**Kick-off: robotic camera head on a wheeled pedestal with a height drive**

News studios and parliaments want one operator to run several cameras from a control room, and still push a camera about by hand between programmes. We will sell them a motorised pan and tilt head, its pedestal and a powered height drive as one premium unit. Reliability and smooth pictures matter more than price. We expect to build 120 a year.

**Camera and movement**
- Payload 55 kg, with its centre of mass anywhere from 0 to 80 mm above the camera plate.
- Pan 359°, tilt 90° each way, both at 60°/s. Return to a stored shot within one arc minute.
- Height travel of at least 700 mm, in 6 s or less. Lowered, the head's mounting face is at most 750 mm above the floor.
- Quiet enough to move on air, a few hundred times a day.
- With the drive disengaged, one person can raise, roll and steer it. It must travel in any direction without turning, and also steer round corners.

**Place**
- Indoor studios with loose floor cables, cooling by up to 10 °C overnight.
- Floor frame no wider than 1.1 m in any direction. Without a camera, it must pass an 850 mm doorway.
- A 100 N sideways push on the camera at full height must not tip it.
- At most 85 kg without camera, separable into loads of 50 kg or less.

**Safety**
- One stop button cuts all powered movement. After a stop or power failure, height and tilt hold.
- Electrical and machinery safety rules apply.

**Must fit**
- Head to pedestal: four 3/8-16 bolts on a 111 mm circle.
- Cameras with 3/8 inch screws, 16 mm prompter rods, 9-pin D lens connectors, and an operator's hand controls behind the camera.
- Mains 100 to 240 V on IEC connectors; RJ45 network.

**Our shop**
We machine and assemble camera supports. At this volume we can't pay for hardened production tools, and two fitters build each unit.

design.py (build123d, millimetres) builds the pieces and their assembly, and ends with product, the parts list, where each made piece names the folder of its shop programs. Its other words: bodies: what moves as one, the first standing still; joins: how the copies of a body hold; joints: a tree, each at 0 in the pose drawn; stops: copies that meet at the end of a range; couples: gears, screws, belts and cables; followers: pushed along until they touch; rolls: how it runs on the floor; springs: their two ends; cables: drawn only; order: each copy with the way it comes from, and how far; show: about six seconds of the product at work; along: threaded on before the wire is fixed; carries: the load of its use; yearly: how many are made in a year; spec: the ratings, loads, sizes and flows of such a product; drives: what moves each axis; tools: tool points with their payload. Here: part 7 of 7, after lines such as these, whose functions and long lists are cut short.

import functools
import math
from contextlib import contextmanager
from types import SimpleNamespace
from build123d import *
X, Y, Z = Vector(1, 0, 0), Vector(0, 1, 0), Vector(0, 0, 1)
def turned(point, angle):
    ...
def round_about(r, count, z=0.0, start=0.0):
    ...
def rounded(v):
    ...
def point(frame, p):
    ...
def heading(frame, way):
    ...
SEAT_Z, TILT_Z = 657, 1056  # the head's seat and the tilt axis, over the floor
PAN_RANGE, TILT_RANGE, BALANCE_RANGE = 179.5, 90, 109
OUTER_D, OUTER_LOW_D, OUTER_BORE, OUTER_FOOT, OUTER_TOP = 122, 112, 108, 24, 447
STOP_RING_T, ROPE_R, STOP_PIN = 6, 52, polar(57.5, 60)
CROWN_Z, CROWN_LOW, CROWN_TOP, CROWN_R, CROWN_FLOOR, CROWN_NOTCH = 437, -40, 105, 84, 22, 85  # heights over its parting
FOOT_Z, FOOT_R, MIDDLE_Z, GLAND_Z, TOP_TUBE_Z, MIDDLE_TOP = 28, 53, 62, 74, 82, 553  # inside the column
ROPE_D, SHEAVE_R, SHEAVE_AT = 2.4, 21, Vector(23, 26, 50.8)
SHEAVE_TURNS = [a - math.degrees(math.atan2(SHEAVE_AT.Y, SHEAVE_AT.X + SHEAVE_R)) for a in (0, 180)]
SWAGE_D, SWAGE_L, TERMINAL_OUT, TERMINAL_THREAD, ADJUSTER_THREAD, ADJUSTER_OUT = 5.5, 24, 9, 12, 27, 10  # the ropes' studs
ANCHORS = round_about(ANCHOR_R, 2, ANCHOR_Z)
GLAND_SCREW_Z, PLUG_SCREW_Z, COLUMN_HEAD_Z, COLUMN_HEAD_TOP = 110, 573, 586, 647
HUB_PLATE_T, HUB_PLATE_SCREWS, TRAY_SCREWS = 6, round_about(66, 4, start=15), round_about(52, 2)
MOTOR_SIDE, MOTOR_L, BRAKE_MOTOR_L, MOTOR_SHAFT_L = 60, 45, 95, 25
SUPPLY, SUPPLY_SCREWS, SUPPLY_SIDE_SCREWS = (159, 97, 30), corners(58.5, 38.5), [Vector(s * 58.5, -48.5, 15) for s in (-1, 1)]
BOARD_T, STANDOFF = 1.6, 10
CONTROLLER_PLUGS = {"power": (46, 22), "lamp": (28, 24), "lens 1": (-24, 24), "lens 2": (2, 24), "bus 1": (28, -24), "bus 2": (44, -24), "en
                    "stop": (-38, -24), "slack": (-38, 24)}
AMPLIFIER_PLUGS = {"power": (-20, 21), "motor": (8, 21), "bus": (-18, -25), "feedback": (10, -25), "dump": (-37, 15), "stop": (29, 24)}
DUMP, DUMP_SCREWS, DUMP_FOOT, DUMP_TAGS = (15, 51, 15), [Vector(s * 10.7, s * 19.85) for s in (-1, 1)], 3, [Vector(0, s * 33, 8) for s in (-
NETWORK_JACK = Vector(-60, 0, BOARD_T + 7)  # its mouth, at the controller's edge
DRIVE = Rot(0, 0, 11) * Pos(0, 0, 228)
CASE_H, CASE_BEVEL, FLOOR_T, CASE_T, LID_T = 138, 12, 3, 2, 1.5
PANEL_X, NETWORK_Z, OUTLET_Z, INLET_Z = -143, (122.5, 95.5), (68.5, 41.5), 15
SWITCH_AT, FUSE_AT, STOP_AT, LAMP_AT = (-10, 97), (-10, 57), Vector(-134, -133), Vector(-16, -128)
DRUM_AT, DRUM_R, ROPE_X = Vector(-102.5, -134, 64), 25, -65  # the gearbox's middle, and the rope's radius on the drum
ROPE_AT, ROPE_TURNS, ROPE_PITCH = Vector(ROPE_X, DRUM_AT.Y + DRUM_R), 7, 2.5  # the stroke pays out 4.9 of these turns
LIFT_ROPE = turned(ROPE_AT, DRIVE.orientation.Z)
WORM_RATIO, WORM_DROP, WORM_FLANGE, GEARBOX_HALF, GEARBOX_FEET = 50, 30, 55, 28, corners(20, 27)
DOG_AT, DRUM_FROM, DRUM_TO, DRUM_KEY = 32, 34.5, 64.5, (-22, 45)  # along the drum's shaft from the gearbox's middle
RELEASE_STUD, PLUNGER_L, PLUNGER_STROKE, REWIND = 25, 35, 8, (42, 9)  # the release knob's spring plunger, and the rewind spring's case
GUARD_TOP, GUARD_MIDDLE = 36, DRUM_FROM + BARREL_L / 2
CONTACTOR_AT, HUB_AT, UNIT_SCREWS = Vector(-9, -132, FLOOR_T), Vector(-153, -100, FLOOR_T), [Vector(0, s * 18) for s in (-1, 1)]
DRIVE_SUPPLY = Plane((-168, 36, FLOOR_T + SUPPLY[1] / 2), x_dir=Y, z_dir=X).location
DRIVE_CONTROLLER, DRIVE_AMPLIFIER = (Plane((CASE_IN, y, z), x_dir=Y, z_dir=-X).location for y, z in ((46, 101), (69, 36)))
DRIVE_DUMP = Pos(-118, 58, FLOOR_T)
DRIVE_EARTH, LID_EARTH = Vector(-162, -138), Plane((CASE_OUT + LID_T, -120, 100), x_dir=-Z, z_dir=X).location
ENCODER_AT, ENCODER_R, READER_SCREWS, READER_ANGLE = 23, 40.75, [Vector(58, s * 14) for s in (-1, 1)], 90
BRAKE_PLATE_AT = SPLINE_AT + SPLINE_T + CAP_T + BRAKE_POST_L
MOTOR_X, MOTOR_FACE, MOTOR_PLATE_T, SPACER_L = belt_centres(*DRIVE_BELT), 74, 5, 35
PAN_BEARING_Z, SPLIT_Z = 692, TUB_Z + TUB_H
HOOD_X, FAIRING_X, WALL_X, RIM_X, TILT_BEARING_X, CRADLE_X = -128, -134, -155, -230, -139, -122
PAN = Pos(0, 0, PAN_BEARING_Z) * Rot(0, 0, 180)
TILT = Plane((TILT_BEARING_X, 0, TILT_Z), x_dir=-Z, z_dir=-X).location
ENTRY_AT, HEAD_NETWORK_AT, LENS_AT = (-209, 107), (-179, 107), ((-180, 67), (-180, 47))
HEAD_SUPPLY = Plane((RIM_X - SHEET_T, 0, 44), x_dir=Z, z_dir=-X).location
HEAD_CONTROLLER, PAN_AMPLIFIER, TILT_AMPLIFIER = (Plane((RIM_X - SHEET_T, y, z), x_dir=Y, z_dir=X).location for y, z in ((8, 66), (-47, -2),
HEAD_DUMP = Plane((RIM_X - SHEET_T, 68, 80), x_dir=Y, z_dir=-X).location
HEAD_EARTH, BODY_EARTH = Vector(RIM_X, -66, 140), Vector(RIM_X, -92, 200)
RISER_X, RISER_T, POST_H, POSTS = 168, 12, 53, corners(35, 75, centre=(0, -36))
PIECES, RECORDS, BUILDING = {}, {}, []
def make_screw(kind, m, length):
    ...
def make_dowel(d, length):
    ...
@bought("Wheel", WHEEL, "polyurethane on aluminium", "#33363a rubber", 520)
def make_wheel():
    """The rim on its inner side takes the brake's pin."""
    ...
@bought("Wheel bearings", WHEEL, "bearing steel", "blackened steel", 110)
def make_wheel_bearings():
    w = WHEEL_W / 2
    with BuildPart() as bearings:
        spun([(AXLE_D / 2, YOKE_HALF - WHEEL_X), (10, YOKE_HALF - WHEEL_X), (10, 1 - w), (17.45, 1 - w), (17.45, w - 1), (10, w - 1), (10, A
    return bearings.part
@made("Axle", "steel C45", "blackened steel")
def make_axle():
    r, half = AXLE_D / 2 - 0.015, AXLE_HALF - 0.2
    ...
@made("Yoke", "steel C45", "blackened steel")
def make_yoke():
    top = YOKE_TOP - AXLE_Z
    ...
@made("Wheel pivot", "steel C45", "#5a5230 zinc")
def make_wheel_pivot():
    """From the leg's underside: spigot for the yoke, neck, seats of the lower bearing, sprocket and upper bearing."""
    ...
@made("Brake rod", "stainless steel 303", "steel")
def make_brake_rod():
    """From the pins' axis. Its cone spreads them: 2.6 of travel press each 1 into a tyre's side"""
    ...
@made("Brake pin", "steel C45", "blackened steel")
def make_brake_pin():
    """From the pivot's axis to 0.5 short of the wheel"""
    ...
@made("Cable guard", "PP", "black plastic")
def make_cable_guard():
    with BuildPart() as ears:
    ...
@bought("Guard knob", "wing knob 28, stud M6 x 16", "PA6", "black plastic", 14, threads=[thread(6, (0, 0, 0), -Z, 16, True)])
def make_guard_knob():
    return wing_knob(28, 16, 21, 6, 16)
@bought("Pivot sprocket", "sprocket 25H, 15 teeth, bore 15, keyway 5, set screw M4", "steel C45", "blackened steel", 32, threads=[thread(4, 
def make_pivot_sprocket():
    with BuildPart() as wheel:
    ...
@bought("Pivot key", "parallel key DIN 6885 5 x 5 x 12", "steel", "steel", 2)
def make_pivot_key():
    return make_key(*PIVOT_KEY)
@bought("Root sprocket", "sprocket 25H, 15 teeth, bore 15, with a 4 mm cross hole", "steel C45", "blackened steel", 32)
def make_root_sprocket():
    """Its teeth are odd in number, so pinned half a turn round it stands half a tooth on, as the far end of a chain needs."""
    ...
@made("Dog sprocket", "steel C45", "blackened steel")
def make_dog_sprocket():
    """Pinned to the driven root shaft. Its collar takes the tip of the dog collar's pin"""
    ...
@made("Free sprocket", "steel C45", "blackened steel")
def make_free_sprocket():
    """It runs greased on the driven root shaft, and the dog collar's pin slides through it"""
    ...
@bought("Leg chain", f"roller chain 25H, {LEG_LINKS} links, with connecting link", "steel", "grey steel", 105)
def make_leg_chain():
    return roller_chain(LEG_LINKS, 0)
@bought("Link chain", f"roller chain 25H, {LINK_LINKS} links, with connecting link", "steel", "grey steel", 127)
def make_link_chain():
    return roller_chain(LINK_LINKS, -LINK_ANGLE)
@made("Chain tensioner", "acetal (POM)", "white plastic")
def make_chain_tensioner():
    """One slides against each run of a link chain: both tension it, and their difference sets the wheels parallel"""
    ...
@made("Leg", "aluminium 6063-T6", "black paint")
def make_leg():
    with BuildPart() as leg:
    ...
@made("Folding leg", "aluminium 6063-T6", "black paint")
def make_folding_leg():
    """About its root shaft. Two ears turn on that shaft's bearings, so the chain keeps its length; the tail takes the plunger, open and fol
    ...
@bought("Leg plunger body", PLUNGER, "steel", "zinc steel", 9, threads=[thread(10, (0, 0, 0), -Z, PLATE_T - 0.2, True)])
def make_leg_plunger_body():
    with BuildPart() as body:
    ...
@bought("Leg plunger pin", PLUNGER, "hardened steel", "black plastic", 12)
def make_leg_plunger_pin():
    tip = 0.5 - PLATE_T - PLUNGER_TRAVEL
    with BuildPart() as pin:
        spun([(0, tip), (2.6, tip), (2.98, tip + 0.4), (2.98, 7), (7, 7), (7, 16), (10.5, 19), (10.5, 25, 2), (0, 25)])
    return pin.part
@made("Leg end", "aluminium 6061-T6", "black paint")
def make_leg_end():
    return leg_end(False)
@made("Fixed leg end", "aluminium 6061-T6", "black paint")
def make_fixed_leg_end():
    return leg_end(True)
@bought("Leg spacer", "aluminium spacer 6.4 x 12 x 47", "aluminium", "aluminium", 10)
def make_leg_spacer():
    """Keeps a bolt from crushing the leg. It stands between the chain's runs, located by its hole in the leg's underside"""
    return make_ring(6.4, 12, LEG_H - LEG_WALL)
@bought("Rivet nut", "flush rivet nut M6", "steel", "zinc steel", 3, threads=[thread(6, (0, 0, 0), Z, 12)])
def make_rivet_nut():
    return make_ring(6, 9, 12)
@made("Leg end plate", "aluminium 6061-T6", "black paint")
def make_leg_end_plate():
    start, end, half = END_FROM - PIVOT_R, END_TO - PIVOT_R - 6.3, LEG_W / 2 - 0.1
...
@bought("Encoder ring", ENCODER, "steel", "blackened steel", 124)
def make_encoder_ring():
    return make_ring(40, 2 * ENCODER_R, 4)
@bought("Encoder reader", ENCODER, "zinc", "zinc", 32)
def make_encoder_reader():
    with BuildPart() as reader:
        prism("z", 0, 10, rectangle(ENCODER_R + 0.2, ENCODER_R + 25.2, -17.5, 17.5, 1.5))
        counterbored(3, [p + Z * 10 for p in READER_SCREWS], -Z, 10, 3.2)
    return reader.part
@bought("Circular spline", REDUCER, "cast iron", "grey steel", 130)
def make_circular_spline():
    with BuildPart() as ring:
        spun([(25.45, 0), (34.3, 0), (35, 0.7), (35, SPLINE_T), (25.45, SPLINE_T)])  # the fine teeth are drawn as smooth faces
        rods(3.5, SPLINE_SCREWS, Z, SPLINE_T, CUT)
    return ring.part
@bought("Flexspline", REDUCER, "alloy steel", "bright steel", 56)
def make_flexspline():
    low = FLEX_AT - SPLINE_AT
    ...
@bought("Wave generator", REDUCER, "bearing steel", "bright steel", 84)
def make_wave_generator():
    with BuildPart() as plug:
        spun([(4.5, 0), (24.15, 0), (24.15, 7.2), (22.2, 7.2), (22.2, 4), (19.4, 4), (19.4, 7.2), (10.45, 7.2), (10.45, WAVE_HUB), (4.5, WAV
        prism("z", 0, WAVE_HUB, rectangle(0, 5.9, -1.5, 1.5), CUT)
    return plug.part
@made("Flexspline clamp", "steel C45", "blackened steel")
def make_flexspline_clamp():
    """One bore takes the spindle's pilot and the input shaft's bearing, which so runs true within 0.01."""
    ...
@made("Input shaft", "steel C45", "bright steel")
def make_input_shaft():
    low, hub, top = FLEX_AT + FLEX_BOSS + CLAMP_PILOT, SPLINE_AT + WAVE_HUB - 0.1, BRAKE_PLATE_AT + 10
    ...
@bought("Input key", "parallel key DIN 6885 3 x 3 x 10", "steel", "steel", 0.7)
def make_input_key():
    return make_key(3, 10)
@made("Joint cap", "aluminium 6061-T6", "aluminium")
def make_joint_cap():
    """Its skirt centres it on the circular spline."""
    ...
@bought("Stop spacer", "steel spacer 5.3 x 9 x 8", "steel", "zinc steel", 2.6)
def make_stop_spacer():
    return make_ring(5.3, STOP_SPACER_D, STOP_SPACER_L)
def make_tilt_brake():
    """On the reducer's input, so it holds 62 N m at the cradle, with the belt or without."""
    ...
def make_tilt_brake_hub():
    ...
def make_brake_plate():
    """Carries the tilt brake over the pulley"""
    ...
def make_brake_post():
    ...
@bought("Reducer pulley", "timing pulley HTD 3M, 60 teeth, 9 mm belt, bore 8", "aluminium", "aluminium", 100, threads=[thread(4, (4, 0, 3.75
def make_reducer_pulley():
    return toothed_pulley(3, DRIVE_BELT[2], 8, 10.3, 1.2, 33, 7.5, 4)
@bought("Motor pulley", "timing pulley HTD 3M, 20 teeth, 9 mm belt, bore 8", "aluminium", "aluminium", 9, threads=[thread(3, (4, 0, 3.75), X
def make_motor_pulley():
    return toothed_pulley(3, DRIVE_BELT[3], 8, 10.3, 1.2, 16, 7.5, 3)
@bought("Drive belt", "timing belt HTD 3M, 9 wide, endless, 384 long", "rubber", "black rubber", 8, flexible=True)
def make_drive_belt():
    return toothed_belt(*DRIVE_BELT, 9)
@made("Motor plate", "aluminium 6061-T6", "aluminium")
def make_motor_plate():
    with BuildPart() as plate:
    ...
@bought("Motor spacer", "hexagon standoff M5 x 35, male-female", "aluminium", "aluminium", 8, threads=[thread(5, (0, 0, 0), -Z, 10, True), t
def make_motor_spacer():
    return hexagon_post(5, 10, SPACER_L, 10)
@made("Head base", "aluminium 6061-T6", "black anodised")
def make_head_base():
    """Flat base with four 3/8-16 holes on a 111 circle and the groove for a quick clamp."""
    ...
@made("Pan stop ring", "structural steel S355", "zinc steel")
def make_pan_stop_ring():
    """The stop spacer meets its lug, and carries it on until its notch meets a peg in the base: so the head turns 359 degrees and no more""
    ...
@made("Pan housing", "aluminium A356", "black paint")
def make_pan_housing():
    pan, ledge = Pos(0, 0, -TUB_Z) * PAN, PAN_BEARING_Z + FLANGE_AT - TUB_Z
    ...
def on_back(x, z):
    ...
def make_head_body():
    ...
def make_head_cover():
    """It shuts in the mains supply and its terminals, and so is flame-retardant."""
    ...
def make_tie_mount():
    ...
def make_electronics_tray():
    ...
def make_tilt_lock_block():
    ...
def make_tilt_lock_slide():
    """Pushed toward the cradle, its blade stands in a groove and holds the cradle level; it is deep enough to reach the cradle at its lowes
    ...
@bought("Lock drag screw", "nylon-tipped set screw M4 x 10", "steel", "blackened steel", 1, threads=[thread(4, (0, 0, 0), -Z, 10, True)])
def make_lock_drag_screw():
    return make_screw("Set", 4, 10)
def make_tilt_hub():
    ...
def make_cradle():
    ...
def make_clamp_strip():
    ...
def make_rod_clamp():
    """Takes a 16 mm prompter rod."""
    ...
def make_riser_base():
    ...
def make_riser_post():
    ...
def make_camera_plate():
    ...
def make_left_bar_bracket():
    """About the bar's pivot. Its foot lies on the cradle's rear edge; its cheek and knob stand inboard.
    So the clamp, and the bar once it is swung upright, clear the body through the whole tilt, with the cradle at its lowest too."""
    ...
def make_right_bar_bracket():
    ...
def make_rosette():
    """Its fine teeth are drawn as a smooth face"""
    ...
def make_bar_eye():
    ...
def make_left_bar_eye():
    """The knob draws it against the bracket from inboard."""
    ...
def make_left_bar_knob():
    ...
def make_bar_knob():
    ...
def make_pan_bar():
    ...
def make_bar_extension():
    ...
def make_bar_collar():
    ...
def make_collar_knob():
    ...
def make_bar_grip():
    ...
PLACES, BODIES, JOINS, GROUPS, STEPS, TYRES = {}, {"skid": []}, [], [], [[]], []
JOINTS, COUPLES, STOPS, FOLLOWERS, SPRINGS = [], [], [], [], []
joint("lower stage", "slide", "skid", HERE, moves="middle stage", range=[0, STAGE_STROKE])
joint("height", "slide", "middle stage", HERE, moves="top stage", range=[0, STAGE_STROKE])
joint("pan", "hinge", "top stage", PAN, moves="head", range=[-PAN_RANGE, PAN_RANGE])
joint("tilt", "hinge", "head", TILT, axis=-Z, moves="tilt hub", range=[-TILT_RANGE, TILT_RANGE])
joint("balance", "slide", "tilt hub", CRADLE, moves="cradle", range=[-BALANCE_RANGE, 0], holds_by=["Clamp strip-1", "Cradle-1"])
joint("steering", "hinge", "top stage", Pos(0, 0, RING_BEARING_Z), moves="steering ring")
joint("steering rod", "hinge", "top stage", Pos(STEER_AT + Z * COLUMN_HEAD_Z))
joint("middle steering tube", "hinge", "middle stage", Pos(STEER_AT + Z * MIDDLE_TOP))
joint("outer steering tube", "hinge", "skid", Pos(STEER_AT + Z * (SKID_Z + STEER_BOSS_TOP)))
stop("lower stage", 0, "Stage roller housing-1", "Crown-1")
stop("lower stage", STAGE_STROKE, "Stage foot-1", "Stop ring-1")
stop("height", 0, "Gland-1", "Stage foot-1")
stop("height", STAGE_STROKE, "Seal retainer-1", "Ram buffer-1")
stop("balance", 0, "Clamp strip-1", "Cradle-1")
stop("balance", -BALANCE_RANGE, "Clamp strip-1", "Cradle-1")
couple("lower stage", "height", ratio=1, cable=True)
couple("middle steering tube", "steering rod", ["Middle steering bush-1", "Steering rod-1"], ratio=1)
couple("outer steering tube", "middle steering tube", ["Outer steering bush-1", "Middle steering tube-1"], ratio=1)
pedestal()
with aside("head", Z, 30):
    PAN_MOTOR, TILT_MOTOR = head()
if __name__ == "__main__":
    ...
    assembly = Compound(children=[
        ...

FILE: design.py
        *[place * make_head_body() for place in PLACES["Head body"]],  # Head body
        *[place * make_brake_post() for place in PLACES["Brake post"]],  # Brake post
        *[place * make_brake_plate() for place in PLACES["Brake plate"]],  # Brake plate
        *[place * make_tilt_brake() for place in PLACES["Tilt brake"]],  # Tilt brake
        *[place * make_tilt_brake_hub() for place in PLACES["Tilt brake hub"]],  # Tilt brake hub
        *[place * make_screw("Cap", 3, 10) for place in PLACES["Cap screw M3x10"]],  # Cap screw M3x10
        *[place * make_tilt_hub() for place in PLACES["Tilt hub"]],  # Tilt hub
        *[place * make_dowel(10, 20) for place in PLACES["Dowel 10x20"]],  # Dowel 10x20
        *[place * make_tilt_lock_block() for place in PLACES["Tilt lock block"]],  # Tilt lock block
        *[place * make_screw("Cap", 4, 25) for place in PLACES["Cap screw M4x25"]],  # Cap screw M4x25
        *[place * make_tilt_lock_slide() for place in PLACES["Tilt lock slide"]],  # Tilt lock slide
        *[place * make_dowel(4, 24) for place in PLACES["Dowel 4x24"]],  # Dowel 4x24
        *[place * make_screw("Button", 3, 5) for place in PLACES["Button screw M3x5"]],  # Button screw M3x5
        *[place * make_electronics_tray() for place in PLACES["Electronics tray"]],  # Electronics tray
        *[place * make_power_entry() for place in PLACES["Power entry"]],  # Power entry
        *[place * make_lens_socket() for place in PLACES["Lens socket"]],  # Lens socket
        *[place * make_head_cover() for place in PLACES["Head cover"]],  # Head cover
        *[place * make_screw("Cap", 4, 10) for place in PLACES["Cap screw M4x10"]],  # Cap screw M4x10
        *[place * make_tie_mount() for place in PLACES["Tie mount"]],  # Tie mount
        *[place * make_cradle() for place in PLACES["Cradle"]],  # Cradle
        *[place * make_rod_clamp() for place in PLACES["Rod clamp"]],  # Rod clamp
        *[place * make_screw("Button", 5, 6) for place in PLACES["Button screw M5x6"]],  # Button screw M5x6
        *[place * make_left_bar_bracket() for place in PLACES["Left bar bracket"]],  # Left bar bracket
        *[place * make_right_bar_bracket() for place in PLACES["Right bar bracket"]],  # Right bar bracket
        *[place * make_screw("Cap", 6, 20) for place in PLACES["Cap screw M6x20"]],  # Cap screw M6x20
        *[place * make_clamp_strip() for place in PLACES["Clamp strip"]],  # Clamp strip
        *[place * make_screw("Cap", 6, 25) for place in PLACES["Cap screw M6x25"]],  # Cap screw M6x25
        *[place * make_dowel(5, 10) for place in PLACES["Dowel 5x10"]],  # Dowel 5x10
        *[place * make_rosette() for place in PLACES["Rosette"]],  # Rosette
        *[place * make_screw("Countersunk", 3, 10) for place in PLACES["Countersunk screw M3x10"]],  # Countersunk screw M3x10
        *[place * make_left_bar_eye() for place in PLACES["Left bar eye"]],  # Left bar eye
        *[place * make_pan_bar() for place in PLACES["Pan bar"]],  # Pan bar
        *[place * make_bar_extension() for place in PLACES["Bar extension"]],  # Bar extension
        *[place * make_bar_collar() for place in PLACES["Bar collar"]],  # Bar collar
        *[place * make_bar_grip() for place in PLACES["Bar grip"]],  # Bar grip
        *[place * make_collar_knob() for place in PLACES["Collar knob"]],  # Collar knob
        *[place * make_left_bar_knob() for place in PLACES["Left bar knob"]],  # Left bar knob
        *[place * make_riser_base() for place in PLACES["Riser base"]],  # Riser base
        *[place * make_riser_post() for place in PLACES["Riser post"]],  # Riser post
        *[place * make_screw("Countersunk", 6, 20) for place in PLACES["Countersunk screw M6x20"]],  # Countersunk screw M6x20
        *[place * make_camera_plate() for place in PLACES["Camera plate"]],  # Camera plate
        *[place * make_screw("Countersunk", 6, 16) for place in PLACES["Countersunk screw M6x16"]],  # Countersunk screw M6x16
        *[place * make_washer_m8() for place in PLACES["Washer M8"]],  # Washer M8
        *[place * make_screw("Button", 8, 30) for place in PLACES["Button screw M8x30"]],  # Button screw M8x30
        *[place * make_bar_eye() for place in PLACES["Bar eye"]],  # Bar eye
        *[place * make_bar_knob() for place in PLACES["Bar knob"]],  # Bar knob
    ])

# ---------------------------------------------------------------- ropes and wiring
CABLES = []
LIVE, NEUTRAL, EARTH = (2.2, "brown plastic"), (2.2, "blue plastic"), (2.2, "green plastic")  # 1 mm2, 10 A
PLUS, MINUS, HOT = (2.4, "red plastic"), (2.4, "black plastic"), (2, "white plastic")  # 1.5 mm2, 16 A; the last 0.75 mm2 in silicone
MOTOR_LEAD, SIGNAL, DATA, SENSE = (4.5, "orange plastic"), (3, "grey plastic"), (4, "blue plastic"), (1.3, "white plastic")


def terminal(frame, at, way=Z):
    return point(frame, at), heading(frame, way)


def supply_terminal(frame, name):
    y = {"L": -40, "N": -31, "PE": -22, "-1": -9, "-2": 0, "-3": 9, "+1": 22, "+2": 31, "+3": 40}[name]
    return terminal(frame, (SUPPLY[0] / 2 - 7, y, 14))


def plug(frame, at, side=0):
    return terminal(frame, (at[0] + side, at[1], STANDOFF + BOARD_T))


def pin(frame, name, back, side=0):
    """A tab on the back of a mains connector."""
    return terminal(frame, {"L": (-8, side - 2, -back), "N": (8, side - 2, -back), "PE": (side, 4, -back)}[name], -Z)


def motor_socket(frame, length, x):
    return terminal(frame, (x, MOTOR_SIDE / 2 + 5, 11 - length), Y)


def lead(kind, body, frame, start, end, *turns):
    """A lead from terminal to terminal, round corners that it takes at three diameters' radius."""
    spots, radius = [start[0], *map(Vector, turns), end[0]], 3.2 * kind[0]
    through = [start]
    for before, here, after in zip(spots, spots[1:], spots[2:]):
        a, b = (here - before).normalized(), (after - here).normalized()
        through += [(here - a * radius, a), (here + b * radius, b)]
    through.append((end[0], -end[1]))
    CABLES.append({"d": kind[0], "finish": kind[1], "through": [[body, rounded(point(frame, p)), rounded(heading(frame, way))] for p, way in through]})


def rope(*through):
    CABLES.append({"d": ROPE_D, "finish": "steel", "through": [[body, rounded(p), rounded(way)] for body, p, way in through]})


def ropes():
    """Two link the stages, so that the middle one goes half as far as the top one; the third pulls the top stage down against the gas."""
    for anchor, guide, a in zip(ANCHORS, round_about(ROPE_R, 2, OUTER_TOP), SHEAVE_TURNS):
        sheave = [turned(SHEAVE_AT + way * SHEAVE_R, a) for way in (X, -Z, -X)]
        rope(("skid", anchor + Z * (CROWN_Z + ADJUSTER_OUT - ADJUSTER_THREAD - SWAGE_L), -Z), ("skid", guide + Z * STOP_RING_T, -Z), ("skid", guide, -Z), ("middle stage", sheave[0], -Z),
             ("middle stage", sheave[1], turned(-X, a)), ("middle stage", sheave[2], Z), ("top stage", sheave[2] + Z * (GLAND_Z - TERMINAL_OUT - SHEAVE_AT.Z), Z))
    drum, quarters = DRIVE * Pos(DRUM_AT), 4 * ROPE_TURNS
    first = ROPE_X - DRUM_AT.X
    last = first + ROPE_TURNS * ROPE_PITCH
    turns = [("drum", point(drum, X * (first + (last - first) * k / quarters) + Y.rotate(Axis.X, -90 * k) * DRUM_R), heading(drum, -Z.rotate(Axis.X, -90 * k))) for k in range(1, quarters + 1)]
    rope(("top stage", LIFT_ROPE + Z * (COLUMN_HEAD_Z - HUB_PLATE_T - 38), -Z), ("top stage", point(DRIVE, ROPE_AT + Z * (CASE_H + 14)), -Z),
         ("skid", point(drum, X * first + Y * DRUM_R), -Z), *turns)

def drive_wiring():
    wire = lambda kind, *way: lead(kind, "skid", DRIVE, *way)
    inlet, head_outlet, spare_outlet = (on_rear(PANEL_X, z) for z in (INLET_Z, *OUTLET_Z))
    switch = lambda x, y: terminal(on_rear(*SWITCH_AT), (x, y, -20), -Z)
    fuse, button = on_rear(*FUSE_AT), lambda way, up=0: terminal(Pos(STOP_AT), way * 7 + Z * (CASE_H - 23 + up), way)
    tag, supply = terminal(Pos(DRIVE_EARTH), (0, -15, FLOOR_T + 1.8), -Y), lambda name: supply_terminal(DRIVE_SUPPLY, name)
    controller, amplifier = lambda name, side=0: plug(DRIVE_CONTROLLER, CONTROLLER_PLUGS[name], side), lambda name, side=0: plug(DRIVE_AMPLIFIER, AMPLIFIER_PLUGS[name], side)
    motor = Plane(DRUM_AT + Vector(0, WORM_FLANGE, -WORM_DROP), x_dir=X, z_dir=-Y).location
    network, port = lambda k: terminal(on_rear(PANEL_X, NETWORK_Z[k]), (0, 0, -26), -Z), lambda k: terminal(Pos(HUB_AT), (3.5, NETWORK_PORTS[k], 10))
    contactor = lambda x, z, side=-1: terminal(Pos(CONTACTOR_AT), (x, 24 * side, z), Y * side)
    wire(DATA, network(0), port(1), (-149.5, -100, 122.5))
    wire(DATA, network(1), port(0), (-149.5, -116, 95.5))
    wire(DATA, terminal(DRIVE_CONTROLLER, NETWORK_JACK + Z * STANDOFF, -X), port(2), (-86.6, -84, 101), (-149, -84, 101))
    wire(MOTOR_LEAD, amplifier("motor"), motor_socket(motor, BRAKE_MOTOR_L, -5), (-104, 77, 15), (-109, 77, 90), (-107.5, 5, 90))
    wire(SIGNAL, amplifier("feedback"), motor_socket(motor, BRAKE_MOTOR_L, 5), (-102, 79, 61), (-102, 79, 84), (-97.5, 5, 84))
    wire(SIGNAL, controller("bus 1"), amplifier("bus"), (-102, 74, 125), (-102, 51, 125), (-102, 51, 61))
    wire(SIGNAL, controller("encoder 1"), terminal(Pos(DRUM_AT), (DRUM_TO + REWIND[1] + 28, 0, 18)), (-102, 28, 125), (-102, -87, 125), (-1, -87, 125), (-1, -87, 93), (-1, -134, 93))
    for s in (-1, 1):
        wire(SENSE, controller("slack", s), terminal(Pos(DRUM_AT), (GUARD_MIDDLE, s, GUARD_TOP + 10)), (s - 102, s + 8, 77), (s - 102, s + 8, 121), (s - 102, s - 134, 121), (-57, s - 134, 121))
    wire(SIGNAL, controller("lamp"), terminal(Pos(LAMP_AT), Z * (CASE_H + LID_T - 22), -Z), (-106, 74, 77), (-106, 74, 106), (-106, -87, 106), (-37, -87, 106), (-37, -128, 106), (-16, -128, 106))
    wire(SIGNAL, controller("stop"), button(Y), (-134, 8, 125), (-134, -12, 125), (-134, -12, 95), (-134, -112, 95), (-134, -112, 115))
    wire(SIGNAL, button(X), contactor(8, 30, 1), (-75, -133, 115), (-75, -91, 115), (-1, -91, 115), (-1, -91, 33))
    wire(SIGNAL, button(X, 4), amplifier("stop"), (-114, -133, 119), (-114, 98, 119), (-104, 98, 12))
    wire(SIGNAL, button(-Y, 7.5), terminal(on_rear(PANEL_X, NETWORK_Z[0]), (9, 0, -26), -Z))
    wire(EARTH, pin(inlet, "PE", 22, -3), pin(spare_outlet, "PE", 22, -3), (-146, -165, 19), (-146, -165, 45.5))
    wire(EARTH, pin(spare_outlet, "PE", 22), pin(head_outlet, "PE", 22), (-143, -165, 45.5), (-143, -165, 72.5))
    wire(EARTH, pin(inlet, "PE", 22, 3), supply("PE"), (-140, -160, 19), (-135, -160, 36), (-135, 108.5, 29.5))
    wire(EARTH, pin(inlet, "PE", 22), tag, (-143, -162, 19), (-143, -162, 35), (-162, -162, 35), (-162, -162, 4.8))
    wire(EARTH, pin(head_outlet, "PE", 22, -3), terminal(LID_EARTH, (15, 0, 1.8), X), (-146, -120, 72.5), (-168.7, -120, 72.5))
    wire(LIVE, pin(inlet, "L", 22), terminal(fuse, (0, 0, -30), -Z), (-151, -157, 13), (-151, -157, 102), (-10, -157, 102), (-10, -157, 57))
    wire(LIVE, terminal(fuse, (-5, 0, -24), -X), switch(-6, -9), (-32, -172, 57), (-32, -172, 88), (-32, -156, 88), (-16, -156, 88))
    wire(NEUTRAL, pin(inlet, "N", 22), switch(6, -9), (-135, -161, 13), (-135, -161, 104), (-4, -161, 104), (-4, -161, 88))
    wire(LIVE, switch(-6, 9), supply("L"), (-16, -163, 106), (-135, -163, 106), (-135, -145, 106), (-135, -145, 11.5), (-135, 108.5, 11.5))
    wire(NEUTRAL, switch(6, 9), supply("N"), (-4, -87, 106), (-4, -87, 67), (-131, -87, 67), (-131, 108.5, 67), (-131, 108.5, 20.5))
    wire(LIVE, switch(-6, 3), contactor(-8, 26), (-16, -165, 100), (0, -165, 100), (0, -165, 29), (-17, -165, 29))
    wire(NEUTRAL, switch(6, 3), contactor(8, 26), (-4, -165, 100), (-1, -165, 52), (-1, -182, 52), (-1, -182, 29))
    wire(LIVE, contactor(-8, 10), pin(spare_outlet, "L", 22, -3), (-17, -165, 13), (-33, -165, 13), (-33, -165, 99), (-167, -165, 99), (-167, -165, 36.5), (-151, -165, 36.5))
    wire(NEUTRAL, contactor(8, 10), pin(spare_outlet, "N", 22, -3), (-1, -169, 13), (-33, -169, 13), (-33, -169, 103), (-135, -165, 103), (-135, -165, 36.5))
    wire(LIVE, pin(spare_outlet, "L", 22), pin(head_outlet, "L", 22), (-151, -165, 39.5), (-151, -165, 66.5))
    wire(NEUTRAL, pin(spare_outlet, "N", 22), pin(head_outlet, "N", 22), (-135, -165, 39.5), (-135, -165, 66.5))
    wire(PLUS, supply("+1"), contactor(0, 20, 1), (-130, 108.5, 73.5), (-130, -91, 73.5), (-9, -91, 73.5), (-9, -91, 23))
    wire(PLUS, contactor(8, 10, 1), amplifier("power", -2), (-1, -90, 13), (-81, -90, 13), (-81, -90, 70), (-116, -90, 70), (-116, 30, 70), (-104, 47, 70), (-104, 47, 15))
    wire(MINUS, supply("-1"), amplifier("power", 2), (-131, 108.5, 42.5), (-131, 51, 42.5), (-104, 51, 42.5), (-104, 51, 15))
    for s, tag_at in zip((-2, 2), DUMP_TAGS):
        wire(HOT, amplifier("dump", s), terminal(DRIVE_DUMP, tag_at), (-100, 32 + s, 21), (-100, 32 + s, 37), (-118, 58 + tag_at.Y, 37))
    wire(PLUS, supply("+2"), controller("power", -2), (-131, 108.5, 82.5), (-131, 90, 79))
    wire(MINUS, supply("-2"), controller("power", 2), (-134, 108.5, 51.5), (-134, 94, 79))
    wire(PLUS, supply("+3"), terminal(Pos(HUB_AT), (-9, 18, 20)), (-135, 108.5, 91.5), (-135, -54, 91.5), (-162, -54, 91.5), (-162, -82, 91.5))
    wire(MINUS, supply("-3"), terminal(Pos(HUB_AT), (-9, 12, 20)), (-135, 108.5, 60.5), (-135, 108.5, 43), (-135, -88, 43), (-162, -88, 43))


def head_wiring():
    split = Pos(0, 0, SPLIT_Z)
    wire = lambda kind, *way: lead(kind, "head", split, *way)
    entry, supply = on_back(*ENTRY_AT) * Pos(0, -12, 0), lambda name: supply_terminal(HEAD_SUPPLY, name)
    tag = terminal(Pos(HEAD_EARTH), (1.8, 0, -15), -Z)
    controller, amplifier = lambda name: plug(HEAD_CONTROLLER, CONTROLLER_PLUGS[name]), lambda board, name: plug(board, AMPLIFIER_PLUGS[name])
    pan, tilt = (split.inverse() * frame for frame in (PAN, TILT))
    motor = lambda axis, x: motor_socket(axis * Pos(MOTOR_X, 0, MOTOR_FACE) * Rot(0, 0, 90), MOTOR_L, x)
    reader = lambda axis: terminal(axis * Rot(0, 0, READER_ANGLE), (ENCODER_R + 25.2, 0, ENCODER_AT + 5), X)
    wire(DATA, terminal(on_back(*HEAD_NETWORK_AT), (0, 0, -26), -Z), terminal(HEAD_CONTROLLER, NETWORK_JACK + Z * STANDOFF, -X), (-179, -38, 107), (-179, -38, 66), (-179, -68, 66), (-213.4, -68, 66))
    wire(MOTOR_LEAD, amplifier(PAN_AMPLIFIER, "motor"), motor(pan, -5), (-78, -39, 19), (-78, -30, -49), (-78, 5, -49))
    wire(SIGNAL, amplifier(PAN_AMPLIFIER, "feedback"), motor(pan, 5), (-178, -37, -27), (-178, -37, 4), (-84, -28, 4), (-84, -28, -49), (-84, -5, -49))
    wire(SIGNAL, controller("bus 1"), amplifier(PAN_AMPLIFIER, "bus"), (-202, 36, 42), (-202, -59, 42), (-202, -65, -27))
    wire(SIGNAL, controller("encoder 1"), reader(pan), (-155, -10, 42), (-155, -78, 42), (-155, -78, -61), (0, -78, -61))
    wire(SIGNAL, controller("lens 1"), terminal(on_back(*LENS_AT[0]), (0, 0, -10), -Z), (-180, -16, 90), (-180, -84, 90), (-180, -84, 67))
    wire(MOTOR_LEAD, amplifier(TILT_AMPLIFIER, "motor"), motor(tilt, -5), (-178, 55, 19), (-179, 46, 112), (-179, 78, 112), (-179, 78, 198), (-179, 5, 198))
    wire(SIGNAL, plug(TILT_AMPLIFIER, AMPLIFIER_PLUGS["motor"], 6), terminal(tilt, (24, 0, BRAKE_PLATE_AT + 8), X), (-194, 61, 19), (-194, 52, 181), (-194, 0, 181), (-246.8, 0, 181))
    wire(SIGNAL, amplifier(TILT_AMPLIFIER, "feedback"), motor(tilt, 5), (-198, 57, -27), (-198, 16, -27), (-198, 16, 106), (-222, 16, 106), (-222, 16, 192), (-222, -5, 192), (-179, -5, 192))
    wire(SIGNAL, controller("bus 2"), amplifier(TILT_AMPLIFIER, "bus"), (-202, 52, 42), (-202, 52, -27), (-202, 29, -27))
    wire(SIGNAL, controller("encoder 2"), reader(tilt), (-166, 14, 42), (-167, 14, 110), (-167, -60, 110), (-167, -60, 252), (-167, -82, 252), (-167, -82, 275))
    wire(SIGNAL, controller("lens 2"), terminal(on_back(*LENS_AT[1]), (0, 0, -10), -Z), (-180, 10, 90), (-180, 10, 47))
    wire(LIVE, pin(entry, "L", 28), supply("L"), (-217, -58, 93), (-217, -58, 162), (-256, -58, 162), (-256, -40, 162), (-256, -40, 116.5))
    wire(NEUTRAL, pin(entry, "N", 28), supply("N"), (-201, -54, 93), (-201, -54, 166), (-256, -54, 166), (-256, -31, 166), (-256, -31, 116.5))
    wire(EARTH, pin(entry, "PE", 28, 2), supply("PE"), (-207, -54, 99), (-226, -54, 99), (-226, -54, 134), (-226, -22, 134), (-256, -22, 134), (-256, -22, 116.5))
    wire(PLUS, supply("+1"), plug(PAN_AMPLIFIER, AMPLIFIER_PLUGS["power"], -2), (-256, 22, 116.5), (-256, 22, 134), (-226, 22, 134), (-226, 22, 46), (-226, -69, 46), (-204, -69, 46), (-204, -69, 19))
    wire(MINUS, supply("-1"), plug(PAN_AMPLIFIER, AMPLIFIER_PLUGS["power"], 2), (-266, -9, 116.5), (-266, -9, 38), (-266, -64, 38), (-242, -64, 38), (-242, -84, 38), (-204, -84, 38), (-204, -65, 19))
    wire(PLUS, supply("+2"), plug(TILT_AMPLIFIER, AMPLIFIER_PLUGS["power"], -2), (-256, 31, 116.5), (-256, 80, 116.5), (-256, 80, 36), (-204, 80, 36), (-204, 25, 36), (-204, 25, 19))
    wire(MINUS, supply("-2"), plug(TILT_AMPLIFIER, AMPLIFIER_PLUGS["power"], 2), (-256, 0, 116.5), (-256, 0, 138), (-256, 20, 138), (-222, 20, 138), (-222, 20, 100), (-204, 20, 100), (-204, 29, 19))
    wire(PLUS, supply("+3"), plug(HEAD_CONTROLLER, CONTROLLER_PLUGS["power"], -2), (-256, 40, 116.5), (-256, 40, 142), (-256, 22, 142), (-222, 22, 142), (-222, 52, 142), (-222, 52, 106), (-204, 52, 106), (-204, 52, 88))
    wire(MINUS, supply("-3"), plug(HEAD_CONTROLLER, CONTROLLER_PLUGS["power"], 2), (-260, 9, 116.5), (-260, 9, 134), (-260, 26, 134), (-226, 26, 134), (-226, 56, 134), (-204, 56, 134), (-204, 56, 88))
    dump = lambda side: plug(TILT_AMPLIFIER, AMPLIFIER_PLUGS["dump"], side)
    wire(HOT, dump(-2), terminal(HEAD_DUMP, DUMP_TAGS[1]), (-198, 8, 13), (-198, 8, 36), (-198, 84, 36), (-252, 84, 36), (-252, 68, 47))
    wire(HOT, dump(2), terminal(HEAD_DUMP, DUMP_TAGS[0]), (-194, 12, 13), (-194, 12, 41), (-194, 87, 41), (-252, 87, 41), (-252, 87, 113), (-252, 68, 113))
    for amp, side, y in ((PAN_AMPLIFIER, -7, -18), (TILT_AMPLIFIER, 7, 76)):
        x = HEAD_NETWORK_AT[0] + side
        wire(SIGNAL, terminal(on_back(*HEAD_NETWORK_AT), (side, 0, -26), -Z), amplifier(amp, "stop"), (x, y, 107), (x, y, 22))
    wire(EARTH, pin(entry, "PE", 28, -2), tag, (-211, -66, 99), (-228.2, -66, 99))
    wire(EARTH, pin(entry, "PE", 28), terminal(Pos(BODY_EARTH), (-1.8, 0, -15), -Z), (-209, -62, 99), (-209, -62, 170), (-231.8, -92, 170))


ropes()
drive_wiring()
head_wiring()

# Rails. Mains, 100 to 240 V, 6.3 A: inlet, fuse, switch, then the drive's supply and, through two poles of the contactor, the two outlets.
#   The head has its own fused, switched inlet.
# Drive: 24 V 12.5 A (18 A for 5 s) from its supply to the controller, to the network switch, and through the contactor's third pole to the amplifier.
#   Height motor (200 W, 10 A) and its power-off brake (0.3 A): amplifier, one five-core lead. Its encoder: amplifier, a screened lead.
#   For 5 s the amplifier allows the motor 12 A, which is 9.8 A rms in each pin of its 10 A plug; it draws no more than 10 A from the rail.
#   Drum encoder, slack rope switch and pilot lamp: controller. Slack rope stops the paying out. Both network sockets and the controller: network switch.
#   Stop button: a four-core lead from the controller. Its first contact feeds the contactor's coil and the stop loop, its second tells the controller.
# Stop loop, 24 V 15 mA: from that contact to a relay on the height amplifier and, over a spare pair of the upper network socket and the head's lead, to one on each of the head's.
#   Each relay has one contact in its brake's coil circuit and one in its bridges' enable. So a stop, or a pulled lead, cuts all three axes and drops both brakes
#   whatever the firmware does, whatever is left in a rail, and wherever the head has its mains from. Nothing starts again before a reset.
# Head: 24 V 12.5 A (18 A for 5 s) from its supply to the controller and to both amplifiers; each board makes its own 5 V, for encoders and Hall sensors, and 3.3 V.
#   Pan and tilt motors (100 W, 5 A and 9 A peak each) and their encoders: their amplifiers. Tilt brake (0.3 A): the tilt amplifier's motor plug.
#   The two output encoders and the two lens sockets: controller.
#   All of it turns with the head, so no lead crosses pan or tilt. The plug-in leads from the drive to the head aren't fitted; the pan's end stop keeps them from winding up.
# Over 26.5 V a chopper switches a dump resistor (70 W) across each 24 V rail: that of the height amplifier in the drive, that of the tilt amplifier in the head.
# Earth: each inlet to its supply, and to studs of their own on the drive's floor and lid, the head's tray and the head's body.
# Controllers and amplifiers talk over CAN. Drive and head have the same controller board, each with some plugs to spare.

product = {
    "name": "Robotic camera head on a two-stage pedestal with height drive",
    "yearly": 120,
    "pieces": PIECES,
    "bodies": BODIES,
    "joins": JOINS,
    "joints": JOINTS,
    "couples": COUPLES,
    "stops": STOPS,
    "followers": FOLLOWERS,
    "springs": SPRINGS,
    "rolls": {"along": [0, 1, 0], "wheels": TYRES},
    # Pan and tilt: 0.32 N m x 3 x 100 x 0.6 is 58 N m, so the reducer's 40 and its peak are the limit; 3000 rpm give 60 degrees a second.
    # Pan bars that point to the rear reach the steering ring from 24 degrees of tilt on: the controller's limit is set to them, and for the whole range they are swung up or taken off.
    # Height: 0.64 N m x 50 x 0.6 on the drum is 770 N on the rope at 157 mm/s, twice that force and half that speed at the joint; 12 A give a fifth more.
    # The rope pulls down, and the gas, which is set for the load, lifts as the rope is paid out.
    "drives": [{"joint": "pan", "by": PAN_MOTOR, "rated": 40, "peak": 78, "speed": 60},
               {"joint": "tilt", "by": TILT_MOTOR, "rated": 40, "peak": 78, "speed": 60, "brake": True},
               {"joint": "height", "by": ["Height motor-1", "Height motor shaft-1"], "rated": 1530, "peak": 1840, "speed": 78, "brake": True}],
    # The camera's centre lies 88 over its plate; the cradle, drawn at its highest, is lowered until that is on the tilt axis.
    "tools": [{"on": "Camera plate-1", "at": [CRADLE_X + RISER_X, 0, TILT_Z + BALANCE_RANGE], "payload_kg": 55}],
    "carries": [{"on": ["Camera plate-1"], "newtons": 540}],
    "cables": CABLES,
    "order": GROUPS + STEPS[0],
    "show": [{"move": {"height": 330, "pan": 50, "tilt": -15}, "seconds": 2.5},
             {"move": {"pan": -130, "tilt": 12}, "seconds": 2.5},
             {"move": {"height": 0, "pan": 0, "tilt": 0}, "seconds": 2}],
    "spec": {"grams": 75000, "volts": 230, "watts": 300,  # the mass is an estimate: head 22, pedestal 45, height drive 8 kg; the watts are the head's
             "loads": [{"in": "Top tube-1", "bar": 50}]},
}
